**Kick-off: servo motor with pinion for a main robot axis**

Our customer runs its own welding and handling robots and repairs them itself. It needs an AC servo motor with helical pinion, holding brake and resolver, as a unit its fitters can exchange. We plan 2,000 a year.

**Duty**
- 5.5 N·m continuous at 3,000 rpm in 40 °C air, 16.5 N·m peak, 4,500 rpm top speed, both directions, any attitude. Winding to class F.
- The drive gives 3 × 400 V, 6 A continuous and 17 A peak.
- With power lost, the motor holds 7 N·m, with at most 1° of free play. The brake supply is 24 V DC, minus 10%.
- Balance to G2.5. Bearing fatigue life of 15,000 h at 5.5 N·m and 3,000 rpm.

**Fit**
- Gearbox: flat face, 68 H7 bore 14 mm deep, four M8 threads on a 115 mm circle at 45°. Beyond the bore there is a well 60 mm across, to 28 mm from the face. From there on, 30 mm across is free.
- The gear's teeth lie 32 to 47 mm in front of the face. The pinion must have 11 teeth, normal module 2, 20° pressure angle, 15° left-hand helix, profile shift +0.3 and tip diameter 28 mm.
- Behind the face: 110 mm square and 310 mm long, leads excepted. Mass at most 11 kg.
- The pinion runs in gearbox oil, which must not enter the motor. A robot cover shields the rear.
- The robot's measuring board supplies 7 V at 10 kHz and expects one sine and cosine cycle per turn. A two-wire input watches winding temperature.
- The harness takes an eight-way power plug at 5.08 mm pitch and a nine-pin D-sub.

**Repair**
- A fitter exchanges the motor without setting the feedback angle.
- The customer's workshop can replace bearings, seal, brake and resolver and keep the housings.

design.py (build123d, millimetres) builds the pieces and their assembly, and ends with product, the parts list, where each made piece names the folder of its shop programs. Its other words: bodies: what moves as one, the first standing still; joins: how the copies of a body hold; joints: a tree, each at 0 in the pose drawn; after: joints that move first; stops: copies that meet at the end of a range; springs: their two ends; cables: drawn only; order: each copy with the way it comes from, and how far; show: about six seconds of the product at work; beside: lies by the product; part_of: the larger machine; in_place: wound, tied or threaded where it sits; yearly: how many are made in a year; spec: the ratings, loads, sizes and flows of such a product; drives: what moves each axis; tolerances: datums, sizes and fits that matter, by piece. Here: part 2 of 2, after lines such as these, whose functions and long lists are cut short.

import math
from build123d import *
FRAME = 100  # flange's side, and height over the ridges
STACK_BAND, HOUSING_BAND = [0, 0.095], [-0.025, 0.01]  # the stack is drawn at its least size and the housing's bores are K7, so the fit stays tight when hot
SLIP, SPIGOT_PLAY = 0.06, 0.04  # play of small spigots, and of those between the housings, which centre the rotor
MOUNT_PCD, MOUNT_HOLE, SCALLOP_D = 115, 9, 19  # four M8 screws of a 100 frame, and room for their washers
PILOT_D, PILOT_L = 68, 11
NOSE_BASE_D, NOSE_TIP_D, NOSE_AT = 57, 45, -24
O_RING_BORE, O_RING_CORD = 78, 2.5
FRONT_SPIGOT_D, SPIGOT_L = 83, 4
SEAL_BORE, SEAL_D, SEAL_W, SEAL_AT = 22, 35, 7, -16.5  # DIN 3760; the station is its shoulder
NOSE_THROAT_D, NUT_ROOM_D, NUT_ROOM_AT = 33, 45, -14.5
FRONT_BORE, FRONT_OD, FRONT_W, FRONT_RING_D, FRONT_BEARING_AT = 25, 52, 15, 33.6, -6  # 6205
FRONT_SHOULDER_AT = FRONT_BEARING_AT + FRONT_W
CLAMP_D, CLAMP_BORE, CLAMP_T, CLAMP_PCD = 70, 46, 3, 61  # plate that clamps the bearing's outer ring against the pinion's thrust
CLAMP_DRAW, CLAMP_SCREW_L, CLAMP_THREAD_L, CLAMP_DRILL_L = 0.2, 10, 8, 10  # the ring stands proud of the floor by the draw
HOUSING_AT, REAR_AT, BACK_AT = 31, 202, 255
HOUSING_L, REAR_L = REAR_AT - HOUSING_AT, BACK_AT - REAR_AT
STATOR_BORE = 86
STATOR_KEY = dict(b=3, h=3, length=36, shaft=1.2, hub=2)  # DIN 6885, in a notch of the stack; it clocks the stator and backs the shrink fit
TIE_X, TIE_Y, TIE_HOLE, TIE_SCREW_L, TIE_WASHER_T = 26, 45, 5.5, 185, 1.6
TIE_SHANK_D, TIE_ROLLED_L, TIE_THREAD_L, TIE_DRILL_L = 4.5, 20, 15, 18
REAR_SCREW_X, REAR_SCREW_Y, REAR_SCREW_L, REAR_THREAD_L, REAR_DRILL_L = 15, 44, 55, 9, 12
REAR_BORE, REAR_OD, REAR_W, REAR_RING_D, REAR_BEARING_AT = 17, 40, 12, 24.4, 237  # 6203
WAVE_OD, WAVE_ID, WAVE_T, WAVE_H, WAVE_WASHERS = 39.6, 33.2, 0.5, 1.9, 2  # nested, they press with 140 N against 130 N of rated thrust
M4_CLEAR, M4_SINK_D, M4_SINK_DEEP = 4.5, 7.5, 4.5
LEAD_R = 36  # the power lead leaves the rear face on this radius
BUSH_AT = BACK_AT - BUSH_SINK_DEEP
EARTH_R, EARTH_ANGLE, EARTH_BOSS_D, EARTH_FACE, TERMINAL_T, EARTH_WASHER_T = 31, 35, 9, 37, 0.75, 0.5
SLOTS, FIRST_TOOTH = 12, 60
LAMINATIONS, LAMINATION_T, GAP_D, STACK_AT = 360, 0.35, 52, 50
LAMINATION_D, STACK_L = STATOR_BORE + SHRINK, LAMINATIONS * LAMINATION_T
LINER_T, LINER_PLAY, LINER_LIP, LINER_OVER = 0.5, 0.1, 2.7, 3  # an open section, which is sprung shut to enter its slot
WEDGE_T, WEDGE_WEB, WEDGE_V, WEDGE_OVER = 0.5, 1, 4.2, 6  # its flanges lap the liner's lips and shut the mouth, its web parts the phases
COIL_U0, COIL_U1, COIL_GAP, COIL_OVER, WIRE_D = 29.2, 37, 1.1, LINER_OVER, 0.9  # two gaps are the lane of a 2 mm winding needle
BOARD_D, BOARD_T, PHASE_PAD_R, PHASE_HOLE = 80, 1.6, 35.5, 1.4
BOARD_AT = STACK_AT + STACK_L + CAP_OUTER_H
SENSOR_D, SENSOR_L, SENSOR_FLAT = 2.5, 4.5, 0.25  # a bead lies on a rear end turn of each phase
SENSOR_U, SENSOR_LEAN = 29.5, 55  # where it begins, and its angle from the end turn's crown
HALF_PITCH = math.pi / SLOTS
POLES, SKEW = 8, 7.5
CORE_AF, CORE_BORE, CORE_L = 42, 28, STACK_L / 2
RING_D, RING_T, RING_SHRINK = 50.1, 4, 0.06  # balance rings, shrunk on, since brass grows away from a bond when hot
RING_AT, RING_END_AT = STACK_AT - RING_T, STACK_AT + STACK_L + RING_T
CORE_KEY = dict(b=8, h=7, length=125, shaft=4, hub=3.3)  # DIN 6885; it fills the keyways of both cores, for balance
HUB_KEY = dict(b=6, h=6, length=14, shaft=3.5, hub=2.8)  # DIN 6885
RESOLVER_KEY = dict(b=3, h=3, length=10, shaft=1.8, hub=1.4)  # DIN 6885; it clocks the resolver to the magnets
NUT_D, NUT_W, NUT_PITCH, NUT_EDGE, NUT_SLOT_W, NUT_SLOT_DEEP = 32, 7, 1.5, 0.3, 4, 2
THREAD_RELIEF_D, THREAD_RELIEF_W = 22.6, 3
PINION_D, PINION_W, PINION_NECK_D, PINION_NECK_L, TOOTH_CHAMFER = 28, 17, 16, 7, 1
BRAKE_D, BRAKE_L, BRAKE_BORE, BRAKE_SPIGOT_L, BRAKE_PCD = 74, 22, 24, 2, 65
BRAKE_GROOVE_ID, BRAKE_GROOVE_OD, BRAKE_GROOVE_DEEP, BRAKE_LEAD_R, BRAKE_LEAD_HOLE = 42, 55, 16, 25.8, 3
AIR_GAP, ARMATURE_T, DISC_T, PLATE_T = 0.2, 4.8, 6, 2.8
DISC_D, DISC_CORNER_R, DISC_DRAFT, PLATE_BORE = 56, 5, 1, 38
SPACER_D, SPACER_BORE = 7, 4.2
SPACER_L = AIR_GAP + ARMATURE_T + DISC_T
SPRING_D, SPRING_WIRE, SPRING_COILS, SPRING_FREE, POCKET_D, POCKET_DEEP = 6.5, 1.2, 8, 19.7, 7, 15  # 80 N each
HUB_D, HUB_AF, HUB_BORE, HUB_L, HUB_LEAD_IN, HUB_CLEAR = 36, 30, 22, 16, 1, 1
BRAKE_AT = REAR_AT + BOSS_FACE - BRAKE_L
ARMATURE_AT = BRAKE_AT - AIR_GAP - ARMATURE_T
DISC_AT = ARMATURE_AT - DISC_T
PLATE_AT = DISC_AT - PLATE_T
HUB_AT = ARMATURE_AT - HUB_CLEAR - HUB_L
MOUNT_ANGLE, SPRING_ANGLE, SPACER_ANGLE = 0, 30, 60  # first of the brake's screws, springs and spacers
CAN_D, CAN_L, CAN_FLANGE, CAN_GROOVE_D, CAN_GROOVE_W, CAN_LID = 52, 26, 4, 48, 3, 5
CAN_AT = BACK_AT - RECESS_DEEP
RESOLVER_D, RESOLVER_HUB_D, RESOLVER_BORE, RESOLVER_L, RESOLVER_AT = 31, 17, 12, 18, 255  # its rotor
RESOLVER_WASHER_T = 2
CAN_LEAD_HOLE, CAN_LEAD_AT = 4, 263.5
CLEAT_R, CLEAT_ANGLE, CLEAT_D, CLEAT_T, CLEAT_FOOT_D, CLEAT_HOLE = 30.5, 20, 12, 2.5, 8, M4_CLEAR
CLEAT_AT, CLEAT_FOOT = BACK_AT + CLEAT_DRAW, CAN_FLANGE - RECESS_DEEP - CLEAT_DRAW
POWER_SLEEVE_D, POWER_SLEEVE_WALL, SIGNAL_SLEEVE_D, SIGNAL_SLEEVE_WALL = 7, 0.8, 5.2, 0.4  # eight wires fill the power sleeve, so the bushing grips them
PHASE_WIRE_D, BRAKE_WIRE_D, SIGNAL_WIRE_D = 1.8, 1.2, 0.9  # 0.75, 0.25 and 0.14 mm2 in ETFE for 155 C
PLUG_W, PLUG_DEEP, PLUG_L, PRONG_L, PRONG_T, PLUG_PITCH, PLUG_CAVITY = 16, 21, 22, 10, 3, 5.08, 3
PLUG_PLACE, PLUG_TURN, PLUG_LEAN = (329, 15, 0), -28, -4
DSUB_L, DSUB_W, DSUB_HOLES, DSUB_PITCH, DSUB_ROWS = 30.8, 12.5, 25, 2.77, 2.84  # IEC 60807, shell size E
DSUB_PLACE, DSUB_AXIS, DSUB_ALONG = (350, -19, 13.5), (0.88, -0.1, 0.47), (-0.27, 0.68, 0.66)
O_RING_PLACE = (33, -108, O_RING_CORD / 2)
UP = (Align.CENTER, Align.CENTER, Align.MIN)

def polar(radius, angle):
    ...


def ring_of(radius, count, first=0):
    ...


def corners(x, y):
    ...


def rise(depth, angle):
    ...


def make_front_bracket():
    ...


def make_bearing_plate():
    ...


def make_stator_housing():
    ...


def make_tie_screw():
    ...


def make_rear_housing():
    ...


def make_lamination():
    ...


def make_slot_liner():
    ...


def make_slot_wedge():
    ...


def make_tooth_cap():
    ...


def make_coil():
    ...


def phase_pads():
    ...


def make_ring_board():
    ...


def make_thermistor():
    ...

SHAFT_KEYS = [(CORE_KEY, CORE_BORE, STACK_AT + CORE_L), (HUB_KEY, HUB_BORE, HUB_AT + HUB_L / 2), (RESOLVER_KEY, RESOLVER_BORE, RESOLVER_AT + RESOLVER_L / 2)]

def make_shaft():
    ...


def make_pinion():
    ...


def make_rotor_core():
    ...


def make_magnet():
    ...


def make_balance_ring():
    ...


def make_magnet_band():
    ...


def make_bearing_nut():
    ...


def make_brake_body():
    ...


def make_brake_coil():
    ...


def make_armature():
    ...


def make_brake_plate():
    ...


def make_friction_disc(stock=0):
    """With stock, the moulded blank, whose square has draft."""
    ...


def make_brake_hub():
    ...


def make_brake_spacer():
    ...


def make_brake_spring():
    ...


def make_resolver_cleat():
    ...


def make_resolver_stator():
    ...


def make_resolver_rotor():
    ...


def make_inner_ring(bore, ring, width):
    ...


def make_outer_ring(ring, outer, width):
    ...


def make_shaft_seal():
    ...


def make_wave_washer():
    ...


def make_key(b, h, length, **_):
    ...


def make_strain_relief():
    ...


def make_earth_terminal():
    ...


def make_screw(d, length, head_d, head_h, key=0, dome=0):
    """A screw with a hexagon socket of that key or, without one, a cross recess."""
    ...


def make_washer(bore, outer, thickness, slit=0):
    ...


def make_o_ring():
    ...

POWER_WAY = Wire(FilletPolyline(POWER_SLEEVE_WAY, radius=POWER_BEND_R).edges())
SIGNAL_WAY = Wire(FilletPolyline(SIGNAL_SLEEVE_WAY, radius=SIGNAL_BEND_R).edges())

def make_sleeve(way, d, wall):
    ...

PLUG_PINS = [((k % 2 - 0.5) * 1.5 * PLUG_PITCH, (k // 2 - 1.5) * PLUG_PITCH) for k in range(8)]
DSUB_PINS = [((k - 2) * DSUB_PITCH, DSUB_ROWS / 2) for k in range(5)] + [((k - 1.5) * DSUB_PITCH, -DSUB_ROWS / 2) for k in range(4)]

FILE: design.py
def make_power_plug():
    with BuildPart() as plug:
        with BuildSketch():
            RectangleRounded(PLUG_W + 1, PLUG_DEEP, 1)
        extrude(amount=PRONG_L + PLUG_L / 3)
        with BuildSketch():
            RectangleRounded(PLUG_W, PLUG_DEEP, 1)
        extrude(amount=PRONG_L + PLUG_L)
        with GridLocations((PLUG_W + 1 - PRONG_T) / 2, 1, 2, 1):
            Box((PLUG_W + 1 - 3 * PRONG_T) / 2, PLUG_DEEP, PRONG_L, align=UP, mode=Mode.SUBTRACT)
        with Locations(*[(x, y, PRONG_L + PLUG_L) for x, y in PLUG_PINS]):
            Hole(PLUG_CAVITY / 2, 6)
        with Locations(*[(x, y, PRONG_L) for x, y in PLUG_PINS]):
            Box(2.5, 3.5, 8, align=UP, mode=Mode.SUBTRACT)
    return plug.part


def d_shape(length, width):
    with BuildSketch() as shape:
        Trapezoid(length + rise(width, 10) / 2, width, 80, rotation=180)
        fillet(shape.vertices(), 0.3 * width)
    return shape.sketch


def make_signal_plug_shell():
    with BuildPart() as shell:
        with BuildSketch():
            RectangleRounded(DSUB_L, DSUB_W, 1)
            with GridLocations(DSUB_HOLES, 1, 2, 1):
                Circle(3.1 / 2, mode=Mode.SUBTRACT)
        extrude(amount=0.8)
        extrude(d_shape(17.8, 9.2), 6.8, dir=(0, 0, 1))
        extrude(d_shape(19.3, 10.7), 4.5, dir=(0, 0, -1))
        extrude(d_shape(16.9, 8.3), 6.8, dir=(0, 0, 1), mode=Mode.SUBTRACT)
        extrude(d_shape(18.3, 9.7), 4.5, dir=(0, 0, -1), mode=Mode.SUBTRACT)
    return shell.part


def make_signal_plug_insert():
    with BuildPart() as insert:
        extrude(d_shape(18.3, 9.7), 9.5, dir=(0, 0, -1))
        with Locations(*DSUB_PINS):
            Cylinder(0.5, 5.5, align=UP)
        with Locations(*[(x, y, -9.5) for x, y in DSUB_PINS]):
            Cylinder(1, 3, align=UP, mode=Mode.SUBTRACT)
    return insert.part


# ---------------------------------------------------------------- places

MOTOR = Plane(origin=(0, 0, FRAME / 2), x_dir=(0, 1, 0), z_dir=(1, 0, 0)).location
FLIP = Rot(X=180)
TEETH_AT = [FIRST_TOOTH + k * 360 / SLOTS for k in range(SLOTS)]
ROWS = [(STACK_AT + CORE_L / 2, SKEW / 2), (STACK_AT + 3 * CORE_L / 2, -SKEW / 2)]
POWER_PLUG = Pos(PLUG_PLACE) * Pos(Z=rise(PLUG_W / 2, -PLUG_LEAN)) * Rot(Z=PLUG_TURN) * Rot(Y=PLUG_LEAN)
SIGNAL_PLUG = Plane(DSUB_PLACE, x_dir=Vector(DSUB_ALONG).project_to_plane(Plane((0, 0, 0), z_dir=DSUB_AXIS)), z_dir=DSUB_AXIS).location
EARTH_TERMINAL = MOTOR * Pos(*polar(EARTH_R, EARTH_ANGLE), REAR_AT + EARTH_FACE) * Rot(Z=EARTH_ANGLE + 100) * FLIP
# On the flank of a rear end turn, along its slope
ON_END_TURN = (Pos(Z=COIL_OVER) * Rot(X=SENSOR_LEAN) * Pos(SENSOR_U, 0, SENSOR_U * math.tan(HALF_PITCH) - COIL_GAP) * Rot(Y=-180 / SLOTS)
               * Plane((0, 0, SENSOR_D / 2 - SENSOR_FLAT), x_dir=(0, 0, 1), z_dir=(1, 0, 0)).location)
SENSOR_TEETH = TEETH_AT[:3]  # U, V and W


def at(station, spot=(0, 0), turn=0):
    """A place in the motor: so far behind the flange, at that spot of the section, turned about its own axis."""
    return MOTOR * Location((*spot, station), (0, 0, turn))


def key_place(key, seat, middle):
    return at(middle, (seat / 2 - key["shaft"], 0)) * Rot(Y=90)


if __name__ == "__main__":
    lamination, liner, wedge, cap, coil = make_lamination(), make_slot_liner(), make_slot_wedge(), make_tooth_cap(), make_coil()
    bead, wave_washer = make_thermistor(), make_wave_washer()
    core, magnet, balance_ring = make_rotor_core(), make_magnet(), make_balance_ring()
    spacer, spring, cleat = make_brake_spacer(), make_brake_spring(), make_resolver_cleat()
    tie_screw, tie_washer = make_tie_screw(), make_washer(5.1, 8.8, TIE_WASHER_T, slit=0.5)
    rear_screw, brake_screw, clamp_screw = (make_screw(4, length, 7, 4, key=3) for length in (REAR_SCREW_L, 25, CLAMP_SCREW_L))
    plate_screw, cleat_screw = make_screw(4, 20, 7.6, 2.2, key=2.5, dome=1.85), make_screw(4, 10, 7, 4, key=3)
    assembly = Compound(children=[
        at(0) * make_front_bracket(),  # Front bracket-1
        at(HOUSING_AT) * make_stator_housing(),  # Stator housing-1
        at(REAR_AT) * make_rear_housing(),  # Rear housing-1
        *[at(REAR_AT, spot) * tie_washer for spot in corners(TIE_X, TIE_Y)],  # Tie washer
        *[at(REAR_AT + TIE_WASHER_T, spot) * tie_screw for spot in corners(TIE_X, TIE_Y)],  # Tie screw
        *[at(BACK_AT - M4_SINK_DEEP, spot) * rear_screw for spot in corners(REAR_SCREW_X, REAR_SCREW_Y)],  # Housing screw
        at(SEAL_AT) * FLIP * make_shaft_seal(),  # Shaft seal-1
        at(FRONT_BEARING_AT) * make_outer_ring(FRONT_RING_D, FRONT_OD, FRONT_W),  # Front bearing outer ring-1
        at(FRONT_BEARING_AT) * make_inner_ring(FRONT_BORE, FRONT_RING_D, FRONT_W),  # Front bearing inner ring-1
        at(FRONT_SHOULDER_AT) * make_bearing_plate(),  # Bearing plate-1
        *[at(FRONT_SHOULDER_AT + CLAMP_T, spot) * clamp_screw for spot in ring_of(CLAMP_PCD / 2, 4, 45)],  # Bearing plate screw
        at(REAR_BEARING_AT) * make_outer_ring(REAR_RING_D, REAR_OD, REAR_W),  # Rear bearing outer ring-1
        at(REAR_BEARING_AT) * make_inner_ring(REAR_BORE, REAR_RING_D, REAR_W),  # Rear bearing inner ring-1
        *[at(REAR_BEARING_AT + REAR_W + k * WAVE_T) * wave_washer for k in range(WAVE_WASHERS)],  # Wave washer
        *[at(STACK_AT + k * LAMINATION_T) * lamination for k in range(LAMINATIONS)],  # Lamination
        *[at(STACK_AT - LINER_OVER, turn=a + 180 / SLOTS) * liner for a in TEETH_AT],  # Slot liner
        *[at(STACK_AT, turn=a) * FLIP * cap for a in TEETH_AT],  # Tooth cap
        *[at(STACK_AT + STACK_L, turn=a) * cap for a in TEETH_AT],  # Tooth cap
        *[at(STACK_AT, turn=a) * coil for a in TEETH_AT],  # Coil
        *[at(STACK_AT - WEDGE_OVER, turn=a + 180 / SLOTS) * wedge for a in TEETH_AT],  # Slot wedge
        *[at(STACK_AT + STACK_L, turn=a) * ON_END_TURN * bead for a in SENSOR_TEETH],  # Thermistor
        key_place(STATOR_KEY, LAMINATION_D, STACK_AT + STATOR_KEY["length"] / 2) * make_key(**STATOR_KEY),  # Stator key-1
        at(BOARD_AT) * make_ring_board(),  # Ring board-1
        at(0) * make_shaft(),  # Shaft-1
        at(NOSE_AT) * make_pinion(),  # Pinion-1
        at(FRONT_BEARING_AT - NUT_W) * make_bearing_nut(),  # Bearing nut-1
        key_place(*SHAFT_KEYS[0]) * make_key(**CORE_KEY),  # Core key-1
        at(STACK_AT) * core,  # Rotor core-1
        at(STACK_AT + STACK_L) * FLIP * core,  # Rotor core-2
        *[at(z, turn=skew + k * 360 / POLES) * Pos(X=CORE_AF / 2) * magnet for z, skew in ROWS for k in range(POLES)],  # Magnet
        at(STACK_AT) * FLIP * balance_ring,  # Balance ring-1
        at(STACK_AT + STACK_L) * balance_ring,  # Balance ring-2
        at(RING_AT) * make_magnet_band(),  # Magnet band-1
        key_place(*SHAFT_KEYS[1]) * make_key(**HUB_KEY),  # Hub key-1
        at(HUB_AT) * make_brake_hub(),  # Brake hub-1
        at(ARMATURE_AT, turn=45) * FLIP * make_friction_disc(),  # Friction disc-1
        at(BRAKE_AT) * make_brake_body(),  # Brake body-1
        at(BRAKE_AT + 0.5) * make_brake_coil(),  # Brake coil-1
        at(ARMATURE_AT) * make_armature(),  # Armature-1
        at(PLATE_AT) * make_brake_plate(),  # Brake plate-1
        *[at(BRAKE_AT - AIR_GAP, spot) * spring for spot in ring_of(BRAKE_PCD / 2, 6, SPRING_ANGLE)],  # Brake spring
        *[at(DISC_AT, spot) * spacer for spot in ring_of(BRAKE_PCD / 2, 3, SPACER_ANGLE)],  # Brake spacer
        *[at(PLATE_AT, spot) * FLIP * plate_screw for spot in ring_of(BRAKE_PCD / 2, 3, SPACER_ANGLE)],  # Plate screw
        *[at(BACK_AT - M4_SINK_DEEP, spot) * brake_screw for spot in ring_of(BRAKE_PCD / 2, 3, MOUNT_ANGLE)],  # Brake screw
        at(CAN_AT) * make_resolver_stator(),  # Resolver stator-1
        at(RESOLVER_AT) * make_resolver_rotor(),  # Resolver rotor-1
        key_place(*SHAFT_KEYS[2]) * make_key(**RESOLVER_KEY),  # Resolver key-1
        at(RESOLVER_AT + RESOLVER_L) * make_washer(5.3, 15, RESOLVER_WASHER_T),  # Resolver washer-1
        at(RESOLVER_AT + RESOLVER_L + RESOLVER_WASHER_T) * make_screw(5, 10, 9.5, 2.75, key=3, dome=2.3),  # Resolver screw-1
        *[at(CLEAT_AT, spot) * cleat for spot in ring_of(CLEAT_R, 3, CLEAT_ANGLE)],  # Resolver cleat
        *[at(CLEAT_AT + CLEAT_FOOT + CLEAT_T, spot) * cleat_screw for spot in ring_of(CLEAT_R, 3, CLEAT_ANGLE)],  # Cleat screw
        EARTH_TERMINAL * make_earth_terminal(),  # Earth terminal-1
        EARTH_TERMINAL * Pos(Z=TERMINAL_T) * make_washer(4.3, 8, EARTH_WASHER_T),  # Earth washer-1
        EARTH_TERMINAL * Pos(Z=TERMINAL_T + EARTH_WASHER_T) * make_screw(4, 8, 8, 3.1, dome=1.7),  # Earth screw-1
        at(BUSH_AT, (0, LEAD_R)) * make_strain_relief(),  # Strain relief-1
        Location() * make_sleeve(POWER_WAY, POWER_SLEEVE_D, POWER_SLEEVE_WALL),  # Power sleeve-1
        Location() * make_sleeve(SIGNAL_WAY, SIGNAL_SLEEVE_D, SIGNAL_SLEEVE_WALL),  # Signal sleeve-1
        POWER_PLUG * make_power_plug(),  # Power plug-1
        SIGNAL_PLUG * make_signal_plug_shell(),  # Signal plug shell-1
        SIGNAL_PLUG * make_signal_plug_insert(),  # Signal plug insert-1
        Pos(O_RING_PLACE) * make_o_ring(),  # O-ring-1
    ])


# ---------------------------------------------------------------- wiring

REARWARD = Vector(1, 0, 0)
CHANNEL_RUN = BRAKE_D / 2 + 1.2  # the phase wires pass the brake on this radius
SENSOR_RUN = STATOR_BORE / 2 - 1.5  # the thermistors' wires pass the tooth caps and the board on this one
THICK_LAY, THIN_LAY = 1.3, 2.1  # radii in the power sleeve: four thick wires, and four thin ones in their gaps


def inside(spot, station, way=REARWARD):
    """A point of a wire in the motor, with its direction."""
    return at(station, spot).position, way


def heading(dx, dy, along):
    """A direction from its parts across and along the motor."""
    return Vector(along, dx, dy)


def on(place, point, way):
    """A point of a wire on a plug or terminal, with its direction."""
    return (place * Pos(point)).position, (place * Pos(way)).position - place.position


def sleeved(way, radius, angle):
    """A wire's points from one end of a sleeve to the other, at its place in the bundle."""
    across, up = polar(radius, angle)
    frames = [Plane(way @ (k / 8), x_dir=Vector(0, 0, 1).cross(way % (k / 8)), z_dir=way % (k / 8)) for k in range(9)]
    return [(frame.from_local_coords((across, up)), frame.z_dir) for frame in frames]


def bends(start, end, depth=1):
    """Points between two of a wire's, on the pair of arcs that joins them."""
    (a, out), (b, into) = ((p, way.normalized()) for p, way in (start, end))
    along = (b - a).dot(out + into)
    leg = (b - a).length ** 2 / (along + math.sqrt(along ** 2 + 2 * (1 - out.dot(into)) * (b - a).length ** 2))
    middle = (a + b + leg * (out - into)) / 2, b - a - leg * (out + into)
    return [*bends(start, middle, depth - 1), middle, *bends(middle, end, depth - 1)] if depth else [middle]


def wire(d, colour, points):
    return {"d": d, "finish": f"{colour} plastic",
            "through": [["frame", [round(v, 2) for v in p], [round(v, 3) for v in way.normalized()]] for p, way in points]}


def to_power_plug(radius, angle, pin):
    return [*sleeved(POWER_WAY, radius, angle), *[on(POWER_PLUG, (*PLUG_PINS[pin - 1], PRONG_L + PLUG_L - deep), (0, 0, -1)) for deep in (0, 6)]]


def to_signal_plug(angle, pin):
    return [*sleeved(SIGNAL_WAY, 1.4, angle), *[on(SIGNAL_PLUG, (*DSUB_PINS[pin - 1], z), (0, 0, 1)) for z in (-9.5, -6.5)]]


def phase_wire(colour, pad, side, pin):
    start = [inside(pad, BOARD_AT + BOARD_T)]
    spiral = [inside(polar(CHANNEL_RUN, 90 - 23 * side), PLATE_AT, heading(-0.75 * side, 0.33 if side else 0.1, 1))]
    channel = [inside((2.5 * side, CHANNEL_RUN), station) for station in (BRAKE_AT + 14, BRAKE_AT + BRAKE_L)]
    return wire(PHASE_WIRE_D, colour, start + spiral + channel + to_power_plug(THICK_LAY, 90 - 90 * side, pin))


def brake_wire(colour, side, pin):
    start = [inside((0.65 * side, BRAKE_LEAD_R), station) for station in (BRAKE_AT + BRAKE_GROOVE_DEEP, BRAKE_AT + BRAKE_L)]
    lead = to_power_plug(THIN_LAY, 270 + 45 * side, pin)
    return wire(BRAKE_WIRE_D, colour, [*start, *bends(start[-1], lead[0]), *lead])


def earth_wire():
    start = [on(EARTH_TERMINAL, (x, 0, 1.65), (1, 0, 0)) for x in (7, 11)]
    lead = to_power_plug(THICK_LAY, 270, 4)
    return wire(PHASE_WIRE_D, "green-yellow", [*start, *bends(start[-1], lead[0]), *lead])


def resolver_wire(colour, k):
    across, along = polar(1.1, 60 * k)
    start = [inside((across, -radius), CAN_LEAD_AT + along, heading(0, -1, 0)) for radius in (CAN_D / 2 - 4, CAN_D / 2)]
    return wire(SIGNAL_WIRE_D, colour, start + to_signal_plug(60 * k, k + 1))


def bead_lead(k, level):
    """The front (-1) or rear (1) lead of a bead, out between two tooth caps, and the angle at which it passes them."""
    end, way = on(at(STACK_AT + STACK_L, turn=SENSOR_TEETH[k]) * ON_END_TURN, (0, 0, SENSOR_L), (0, 0, 1))
    end, angle = end + REARWARD * level * 0.5, SENSOR_TEETH[k] - 180 / SLOTS
    return [(end, way), inside(polar(SENSOR_RUN - 2.8, angle), end.X + 0.5, heading(*polar(1, angle), 0))], angle


def round_stator(angle, station, climb=0):
    return inside(polar(SENSOR_RUN, angle), station, heading(*polar(1, angle + 90), climb))


def thermistor_link(k):
    """The wire from one bead to the next."""
    (out, a), (back, b) = bead_lead(k, 1 if k else -1), bead_lead(k + 1, -1)
    run = [round_stator(a + 4, out[-1][0].X), round_stator(b - 4, back[-1][0].X)]
    return wire(SIGNAL_WIRE_D, "brown", [*out, *run, *[(p, -way) for p, way in back[::-1]]])


def thermistor_wire(side, pin):
    """From the first (1) or the last (-1) bead to the plug."""
    out, angle = bead_lead(1 - side, 1)
    if side > 0:
        climb = [round_stator(angle + 4, out[-1][0].X + 1, 0.4), round_stator(angle + 26, BOARD_AT + 3, 0.6)]
    else:
        climb = [inside(polar(SENSOR_RUN, angle), out[-1][0].X + 2.8)]
    channel = [inside(polar(SENSOR_RUN, 90 - 9 * side), PLATE_AT), inside((2 * side, CHANNEL_RUN + 2), BRAKE_AT + BRAKE_L)]
    return wire(SIGNAL_WIRE_D, "brown", out + climb + channel + to_power_plug(THIN_LAY, 90 - 45 * side, pin))


# ---------------------------------------------------------------- product


def copies(name, count):
    return [f"{name}-{k + 1}" for k in range(count)]


def made(material, finish, folder, **more):
    return {"folder": folder, "material": material, "finish": finish, **more}


def bought(name, material, finish, grams, **more):
    return {"bought": name, "material": material, "finish": finish, "grams": grams, **more}


def from_rear(names, travel):
    return {"put": names, "from": [1, 0, 0], "travel": travel}


def from_front(names, travel):
    return {"put": names, "from": [-1, 0, 0], "travel": travel}


def from_side(name, angle, travel):
    return {"put": [name], "from": [0, *(round(v, 4) for v in polar(1, angle))], "travel": travel}


def end_shield(bore, joint, reach, seat, *more):
    """Joint face and spigot are the datums, and the bearing's seat runs true to them."""
    spigot = [(bore - SPIGOT_PLAY) / 2, 0, joint + reach / 2]
    return {"datums": [[bore / 2 + 3, 0, joint], spigot], "features": [{"at": spigot, "size": "h6"}, {"at": [0, 0, seat], "size": "H7", "position": 0.03}, *more]}


def held_thickness(radius, size, band):
    return {"datums": [[radius, 0, 0]], "features": [{"at": [radius, 0, size], "place": band}]}


ORANGE = "#f26a14 paint"
RESOLVER = "housed resolver size 21, one pole pair, 7 V 10 kHz"
SIGNAL_CONNECTOR = "D-sub plug, 9 crimp pins, 5 A"
FRONT_BEARING, REAR_BEARING = (["Front bearing outer ring-1", "Front bearing inner ring-1"], ["Rear bearing outer ring-1", "Rear bearing inner ring-1"])
STACK, LINERS, CAPS, COILS, MAGNETS = copies("Lamination", LAMINATIONS), copies("Slot liner", SLOTS), copies("Tooth cap", 2 * SLOTS), copies("Coil", SLOTS), copies("Magnet", 2 * POLES)
WEDGES, BEADS = copies("Slot wedge", SLOTS), copies("Thermistor", len(SENSOR_TEETH))
NUT_THREAD = {"d": FRONT_BORE, "pitch": NUT_PITCH}
RATED_TORQUE, PEAK_TORQUE, TOP_RPM = 5.5, 16.5, 4500  # 1.12 N m an ampere at 4.9 and 14.7 A

product = {
    "name": "Robot-axis AC servo motor with helical pinion",
    "yearly": 2000,
    "part_of": "industrial robot",
    "pieces": {
        "Front bracket": made("aluminium A356", ORANGE, "front_bracket", threads=[
            {"male": False, "d": 5, "pitch": 0.8, "from": [x, y, HOUSING_AT], "to": [x, y, HOUSING_AT - TIE_THREAD_L]} for x, y in corners(TIE_X, TIE_Y)]),
        "Bearing plate": made("mild steel S235", "zinc steel", "bearing_plate"),
        "Stator housing": made("aluminium 6063-T6", ORANGE, "stator_housing"),
        "Rear housing": made("aluminium A356", ORANGE, "rear_housing"),
        "Tie screw": made("bolt steel 23MnB4", ORANGE, "tie_screw",
                          threads=[{"male": True, "d": 5, "pitch": 0.8, "from": [0, 0, TIE_ROLLED_L - TIE_SCREW_L], "to": [0, 0, -TIE_SCREW_L]}]),
        "Lamination": made("electrical steel M270-35A", "grey steel", "lamination"),
        "Slot liner": made("PPSU", "#d9b36c plastic", "slot_liner"),
        "Slot wedge": made("PPSU", "#d9b36c plastic", "slot_wedge"),
        "Tooth cap": made("PPS-GF40", "black plastic", "tooth_cap"),
        "Ring board": made("FR4", "green", "ring_board"),
        "Shaft": made("alloy steel 42CrMo4", "bright steel", "shaft",
                      threads=[{"male": True, **NUT_THREAD, "from": [0, 0, NUT_ROOM_AT], "to": [0, 0, FRONT_BEARING_AT - THREAD_RELIEF_W]}]),
        "Pinion": made("case-hardening steel 16MnCr5", "#7d7466 steel", "pinion"),
        "Bearing nut": made("steel C45", "bright steel", "bearing_nut", threads=[{"male": False, **NUT_THREAD, "from": [0, 0, 0], "to": [0, 0, NUT_W]}]),
        "Rotor core": made("mild steel S235", "bright steel", "rotor_core"),
        "Balance ring": made("brass C360", "brass", "balance_ring"),
        "Magnet band": made("stainless steel 304", "stainless steel", "magnet_band"),
        "Brake hub": made("steel C45", "bright steel", "brake_hub"),
        "Friction disc": made("bakelite", "brown plastic", "friction_disc"),  # a filled phenolic friction compound, 0.4 on steel
        "Brake body": made("mild steel S235", "zinc steel", "brake_body"),
        "Armature": made("mild steel S235", "bright steel", "armature"),
        "Brake plate": made("mild steel S235", "bright steel", "brake_plate"),
        "Brake spacer": made("free-cutting steel 11SMnPb30", "bright steel", "brake_spacer"),
        "Brake spring": made("spring steel", "spring steel", "brake_spring"),
        "Resolver cleat": made("free-cutting steel 11SMnPb30", "blackened steel", "resolver_cleat"),
        "Coil": bought("enamelled copper wire 0.9 mm, class 200, wound to a motor coil of 28 turns, 0.23 ohm, 4.9 A", "copper", "copper", 48),
        "Brake coil": bought("enamelled copper wire 0.315 mm, class 200, self-bonding, wound to a brake coil of 650 turns, 24 V 26 W", "copper", "copper", 69),
        "Magnet": bought("sintered NdFeB loaf magnet N38UH, 62.8 x 16 x 4", "neodymium magnet", "nickel", 24),  # north and south outward in turn
        "Thermistor": bought("bead of a triple PTC thermistor DIN 44082, 150 C, insulated for 2.5 kV", "ceramic in epoxy", "blue plastic", 0.1),
        "Resolver stator": bought(RESOLVER, "stainless steel can, laminations and copper", "stainless steel", 205),
        "Resolver rotor": bought(RESOLVER, "laminations and copper", "green steel", 75),
        # Both bearings are shielded and greased for life, the front one with normal clearance; balls and shields are one with the outer ring
        "Front bearing outer ring": {"bought": "BEARING 6205"},
        "Front bearing inner ring": {"bought": "BEARING 6205"},
        "Rear bearing outer ring": {"bought": "BEARING 6203"},
        "Rear bearing inner ring": {"bought": "BEARING 6203"},
        "Shaft seal": bought("rotary shaft seal 22 x 35 x 7, type AS, fkm", "rubber FKM", "black rubber", 9),
        "Wave washer": bought("wave spring washer for bearing 6203, 39.6 x 33.2 x 0.5, free height 3.5, 70 N at 1.9", "spring steel", "bright steel", 1.4, flexible=True),
        "Core key": bought("parallel key DIN6885 A 8 x 7 x 125, steel C45", "steel C45", "bright steel", 54),
        "Hub key": bought("parallel key DIN6885 A 6 x 6 x 14, steel C45", "steel C45", "bright steel", 3.6),
        "Resolver key": bought("parallel key DIN6885 A 3 x 3 x 10, steel C45", "steel C45", "bright steel", 0.65),
        "Stator key": bought("parallel key DIN6885 A 3 x 3 x 36, steel C45", "steel C45", "bright steel", 2.4),
        "Tie washer": bought("spring lock washer M5, DIN 7980, square section, 5.1 x 8.8 x 1.6", "spring steel", ORANGE, 0.5),
        "Housing screw": {"bought": f"ISO4762 M4x{REAR_SCREW_L}"},
        "Brake screw": {"bought": "ISO4762 M4x25"},
        "Plate screw": {"bought": "ISO7380 M4x20"},
        "Bearing plate screw": {"bought": f"ISO4762 M4x{CLAMP_SCREW_L}"},
        "Resolver screw": {"bought": "ISO7380 M5x10"},
        "Resolver washer": bought("thick washer DIN 7349 M5, 5.3 x 15 x 2, zinc steel", "steel", "zinc steel", 2.4),
        "Cleat screw": {"bought": "ISO4762 M4x10"},
        "Earth screw": {"bought": "ISO7045 M4x8"},
        "Earth washer": bought("serrated lock washer M4, DIN 6798 A, 4.3 x 8 x 0.5", "spring steel", "zinc steel", 0.15),
        "Earth terminal": bought("crimp ring terminal M4, bare, 0.5-1.5 mm2", "copper, tinned", "tin", 0.6),
        "Strain relief": bought("strain relief bushing, hole 12 x 10.8, round cord 6.8, 120 N, heat-stabilised for 125 C", "PA6", "black plastic", 1.4),
        "Power sleeve": bought("silicone sleeving 7 x 0.8, for 180 C", "silicone", "black rubber", 1.9),
        "Signal sleeve": bought("neoprene sleeving 5.2 x 0.4", "rubber CR", "black rubber", 0.6),
        "Power plug": bought("keyed power plug, 8 crimp contacts at 5.08 mm, 600 V 15 A", "PBT-GF30 V0", "black plastic", 14),
        "Signal plug shell": bought(SIGNAL_CONNECTOR, "steel, tinned", "tin", 3.4),
        "Signal plug insert": bought(SIGNAL_CONNECTOR, "PBT-GF30 V0", "black plastic", 2.8),
        "O-ring": {"bought": f"ORING {O_RING_BORE}x{O_RING_CORD}", "material": "rubber NBR", "finish": "black rubber"},
    },
    "bodies": {
        "frame": ["Front bracket-1"],
        "rotor": ["Shaft-1", "Pinion-1", "Bearing nut-1", "Core key-1", *copies("Rotor core", 2), *MAGNETS, *copies("Balance ring", 2), "Magnet band-1",
                  "Hub key-1", "Brake hub-1", "Friction disc-1", FRONT_BEARING[1], REAR_BEARING[1], "Resolver key-1", "Resolver rotor-1", "Resolver washer-1", "Resolver screw-1"],
        "armature": ["Armature-1"],
    },
    "joins": [
        *[[a, b, "glue"] for a, b in zip(STACK, STACK[1:])],  # bonding varnish
        *[[sheet, "Stator housing-1", "press"] for sheet in STACK],  # shrink fit, which also earths the stack
        ["Stator key-1", "Stator housing-1", "glue"],  # epoxy, which the hot housing cures
        *[[liner, piece, "glue"] for pieces in (COILS, WEDGES) for liner, piece in zip(LINERS, pieces)],  # impregnating resin
        *[[cap, STACK[0 if k < SLOTS else -1], "glue"] for k, cap in enumerate(CAPS)],
        *[[coil, "Ring board-1", "solder"] for coil in COILS],
        *[[bead, coil, "glue"] for bead, coil in zip(BEADS, COILS)],  # bedded in heat-conducting resin
        *[[piece, "Shaft-1", "press"] for piece in ("Pinion-1", FRONT_BEARING[1], REAR_BEARING[1], *copies("Balance ring", 2))],
        *[[piece, "Shaft-1", "glue"] for piece in (*copies("Rotor core", 2), "Brake hub-1")],  # retaining compound for 180 C
        # Thread locker, which the screws of housing, bearing plate, brake and cleats get too
        *[[piece, "Shaft-1", "glue"] for piece in ("Bearing nut-1", "Resolver screw-1")],
        *[[magnet, f"Rotor core-{k // POLES + 1}", "glue"] for k, magnet in enumerate(MAGNETS)],
        *[["Magnet band-1", ring, "glue"] for ring in copies("Balance ring", 2)],
        ["Shaft seal-1", "Front bracket-1", "press"],
        ["Brake coil-1", "Brake body-1", "glue"],
        ["Strain relief-1", "Rear housing-1", "snap"],
        ["Strain relief-1", "Power sleeve-1", "clamp"],
    ],
    # The brake coil moves the armature; the friction disc floats on its hub by half that stroke and is listed with the rotor
    "joints": [
        {"name": "shaft", "type": "hinge", "on": "frame", "moves": "rotor", "at": [0, 0, FRAME / 2], "axis": [1, 0, 0], "after": {"brake release": AIR_GAP}},
        {"name": "brake release", "type": "slide", "on": "frame", "moves": "armature", "at": [ARMATURE_AT, 0, FRAME / 2], "axis": [1, 0, 0], "range": [0, AIR_GAP]},
    ],
    "stops": [
        {"joint": "brake release", "at": 0, "between": ["Armature-1", "Friction disc-1"]},
        {"joint": "brake release", "at": AIR_GAP, "between": ["Armature-1", "Brake body-1"]},
    ],
    "springs": [
        {"copy": name, "from": ["frame", list(at(BRAKE_AT + POCKET_DEEP, spot).position)], "to": ["armature", list(at(BRAKE_AT - AIR_GAP, spot).position)]}
        for name, spot in zip(copies("Brake spring", 6), ring_of(BRAKE_PCD / 2, 6, SPRING_ANGLE))],
    "drives": [{"joint": "shaft", "by": ["Coil-1", "Magnet-1"], "rated": RATED_TORQUE, "peak": PEAK_TORQUE, "speed": 6 * TOP_RPM, "brake": True}],
    # Supply, all from the robot's controller, which holds the fuses and the current limit, and whose stop circuit cuts the inverter and the brake's 24 V:
    #   motor       inverter, 3 x 400 V, 4.9 A, 14.7 A peak   power plug 1 (U), 3 (V), 2 (W) to the ring board; 4 to the earth screw
    #   brake       brake output, 24 V DC, 1.1 A              power plug 7 (+) and 8 (-) to the brake coil
    #   resolver    measuring board, 7 V 10 kHz, 50 mA        signal plug 1, 2 (cosine), 3, 4 (sine), 5, 6 (excitation)
    #   thermistor  temperature input, 2.5 V, 1 mA            power plug 5 and 6 to the three beads in series
    "cables": [
        *[phase_wire(colour, pad, side, pin) for colour, pad, side, pin in zip(("red", "white", "blue"), phase_pads(), (1, 0, -1), (1, 3, 2))],
        earth_wire(),
        brake_wire("white", -1, 7),
        brake_wire("blue", 1, 8),
        *[resolver_wire(colour, k) for k, colour in enumerate(("red", "black", "yellow", "blue", "orange", "white"))],
        thermistor_wire(1, 5),
        thermistor_link(0),
        thermistor_link(1),
        thermistor_wire(-1, 6),
    ],
    "order": [
        {"put": ["Front bracket-1"]},
        from_rear(FRONT_BEARING, 50),
        from_rear(["Bearing plate-1"], 30),
        from_rear(copies("Bearing plate screw", 4), 40),  # crosswise to 1.5 N m

        {"group": "rotor", "steps": [
            {"put": ["Shaft-1"]},
            from_rear(["Balance ring-1"], 235),  # each ring is warmed to 220 C and run home with a sleeve
            from_side("Core key-1", 0, 15),
            from_rear(["Rotor core-1"], 230),
            from_rear(["Rotor core-2"], 170),
            from_rear(["Balance ring-2"], 105),
            *[from_side(magnet, ROWS[k // POLES][1] + k * 360 / POLES, 15) for k, magnet in enumerate(MAGNETS)],
            from_rear(["Magnet band-1"], 235),
            from_side("Hub key-1", 0, 15),
            from_rear(["Brake hub-1"], 90)]},  # then balanced in two planes to G2.5, 15 g mm, by drilling the rings; their holes are drawn as the nominal rotor needs them
        from_rear(["@rotor"], 70),  # a tube through the nose backs the inner ring
        from_front(["Bearing nut-1"], 25),
        from_front(["Shaft seal-1"], 15),
        from_front(["Pinion-1"], 40),  # the shaft stands on its rear shoulder, so the bearing takes none of the force
        {"group": "stator", "steps": [
            {"put": STACK[:1]},
            *[from_rear([name], 2) for name in STACK[1:]],
            from_rear(LINERS, 135),
            from_front(CAPS[:SLOTS], 10),
            from_rear(CAPS[SLOTS:], 10),
            {"put": COILS, "in_place": "wound"},
            from_rear(WEDGES, 150),
            from_rear(BEADS, 15),
            from_rear(["Ring board-1"], 10),  # then impregnated, and tested at 1.8 kV
            from_side("Stator key-1", 0, 10),
            from_front(["Stator housing-1"], 175)]},  # at 180 C it slides on with 0.1 of play at least
        from_rear(["@stator"], 250),
        from_rear(copies("Tie washer", 4), 10),
        from_rear(copies("Tie screw", 4), TIE_SCREW_L + 10),  # crosswise to 3 N m
        {"group": "brake", "steps": [
            {"put": ["Brake body-1"]},
            from_front(["Brake coil-1"], 25),
            from_front(copies("Brake spring", 6), 25),
            from_front(["Armature-1"], 10),
            from_front(copies("Brake spacer", 3), 15),
            from_front(["Friction disc-1"], 10),  # on a centring mandrel, until the springs clamp it
            from_front(["Brake plate-1"], 10),
            from_front(copies("Plate screw", 3), 25)]},
        from_rear(["@brake"], 85),  # slid on by hand, in the open, and turned until the square enters
        from_rear(REAR_BEARING, 45),  # warmed to 100 C
        {"group": "rear end", "steps": [
            {"put": ["Rear housing-1"]},
            from_front(["Earth terminal-1"], 50),
            from_front(["Earth washer-1"], 50),
            from_front(["Earth screw-1"], 60),
            *[from_front([name], 60) for name in copies("Wave washer", WAVE_WASHERS)[::-1]]]},  # grease keeps them in the seat
        from_rear(["@rear end"], 85),  # all its fits slide; the bare ends of the wires go through the open lead hole, and are drawn out as it closes
        from_rear(copies("Housing screw", 4), 65),
        from_rear(copies("Brake screw", 3), 35),  # turning the pinion brings the closed brake's threads under the holes
        {"group": "power lead", "steps": [
            {"put": ["Strain relief-1"]},
            {"put": ["Power sleeve-1"], "in_place": "threaded"}]},
        from_rear(["@power lead"], 20),  # pushed along the wires, and snapped in from outside
        from_side("Resolver key-1", 0, 15),
        from_rear(["Resolver stator-1", "Resolver rotor-1"], 30),
        from_rear(["Resolver washer-1"], 15),
        from_rear(["Resolver screw-1"], 20),
        *[from_side(name, CLEAT_ANGLE + 120 * k, 15) for k, name in enumerate(copies("Resolver cleat", 3))],
        from_rear(copies("Cleat screw", 3), 35),  # direct current in two phases holds the rotor, and the can is turned the last degrees to its null
        {"put": ["Signal sleeve-1"], "in_place": "threaded"},
        from_side("Power plug-1", 0, 40),
        {"put": ["Signal plug shell-1", "Signal plug insert-1"], "from": [1, 0, 0], "travel": 40},
        from_side("O-ring-1", 90, 20),
    ],
    "show": [
        {"move": {"brake release": AIR_GAP}, "seconds": 0.4},
        {"move": {"shaft": 720}, "seconds": 2.2},
        {"move": {"shaft": 630}, "seconds": 0.8},
        {"move": {"shaft": 0}, "seconds": 2.2},
        {"move": {"brake release": 0}, "seconds": 0.4},
    ],
    "beside": ["O-ring-1"],
    "tolerances": {
        "Lamination": {"features": [{"at": [0, LAMINATION_D / 2, LAMINATION_T / 2], "size": STACK_BAND}]},
        "Stator housing": {"features": [{"at": [0, 0, z], "size": HOUSING_BAND} for z in (SPIGOT_L, HOUSING_L / 2)]},
        "Front bracket": end_shield(FRONT_SPIGOT_D, HOUSING_AT, SPIGOT_L, FRONT_BEARING_AT + FRONT_W / 2, {"at": [PILOT_D / 2, 0, -PILOT_L / 2], "size": "h7"}),
        "Rear housing": end_shield(STATOR_BORE, 0, -SPIGOT_L, REAR_BEARING_AT + REAR_W / 2 - REAR_AT),
        "Balance ring": {"features": [{"at": [0, 0, RING_T / 2], "size": "H6"}]},
        # These three set the brake's air gap
        "Brake spacer": held_thickness((SPACER_D + SPACER_BORE) / 4, SPACER_L, 0.02),
        "Friction disc": held_thickness((DISC_D + HUB_D) / 4, DISC_T, 0.03),
        "Armature": held_thickness((DISC_D + HUB_D) / 4, ARMATURE_T, 0.01),
    },
    "spec": {"grams": 8800, "volts": 400, "watts": 1700, "mates": [["Front bracket-1", f"PCD {MOUNT_PCD}"]],
             "loads": [{"joint": "shaft", "newton_metres": PEAK_TORQUE},
                       {"on": "Pinion-1", "newtons": 1550, "way": [0, 0, -1], "at": [NOSE_AT - PINION_NECK_L - PINION_W / 2, 0, FRAME / 2]}]},
}
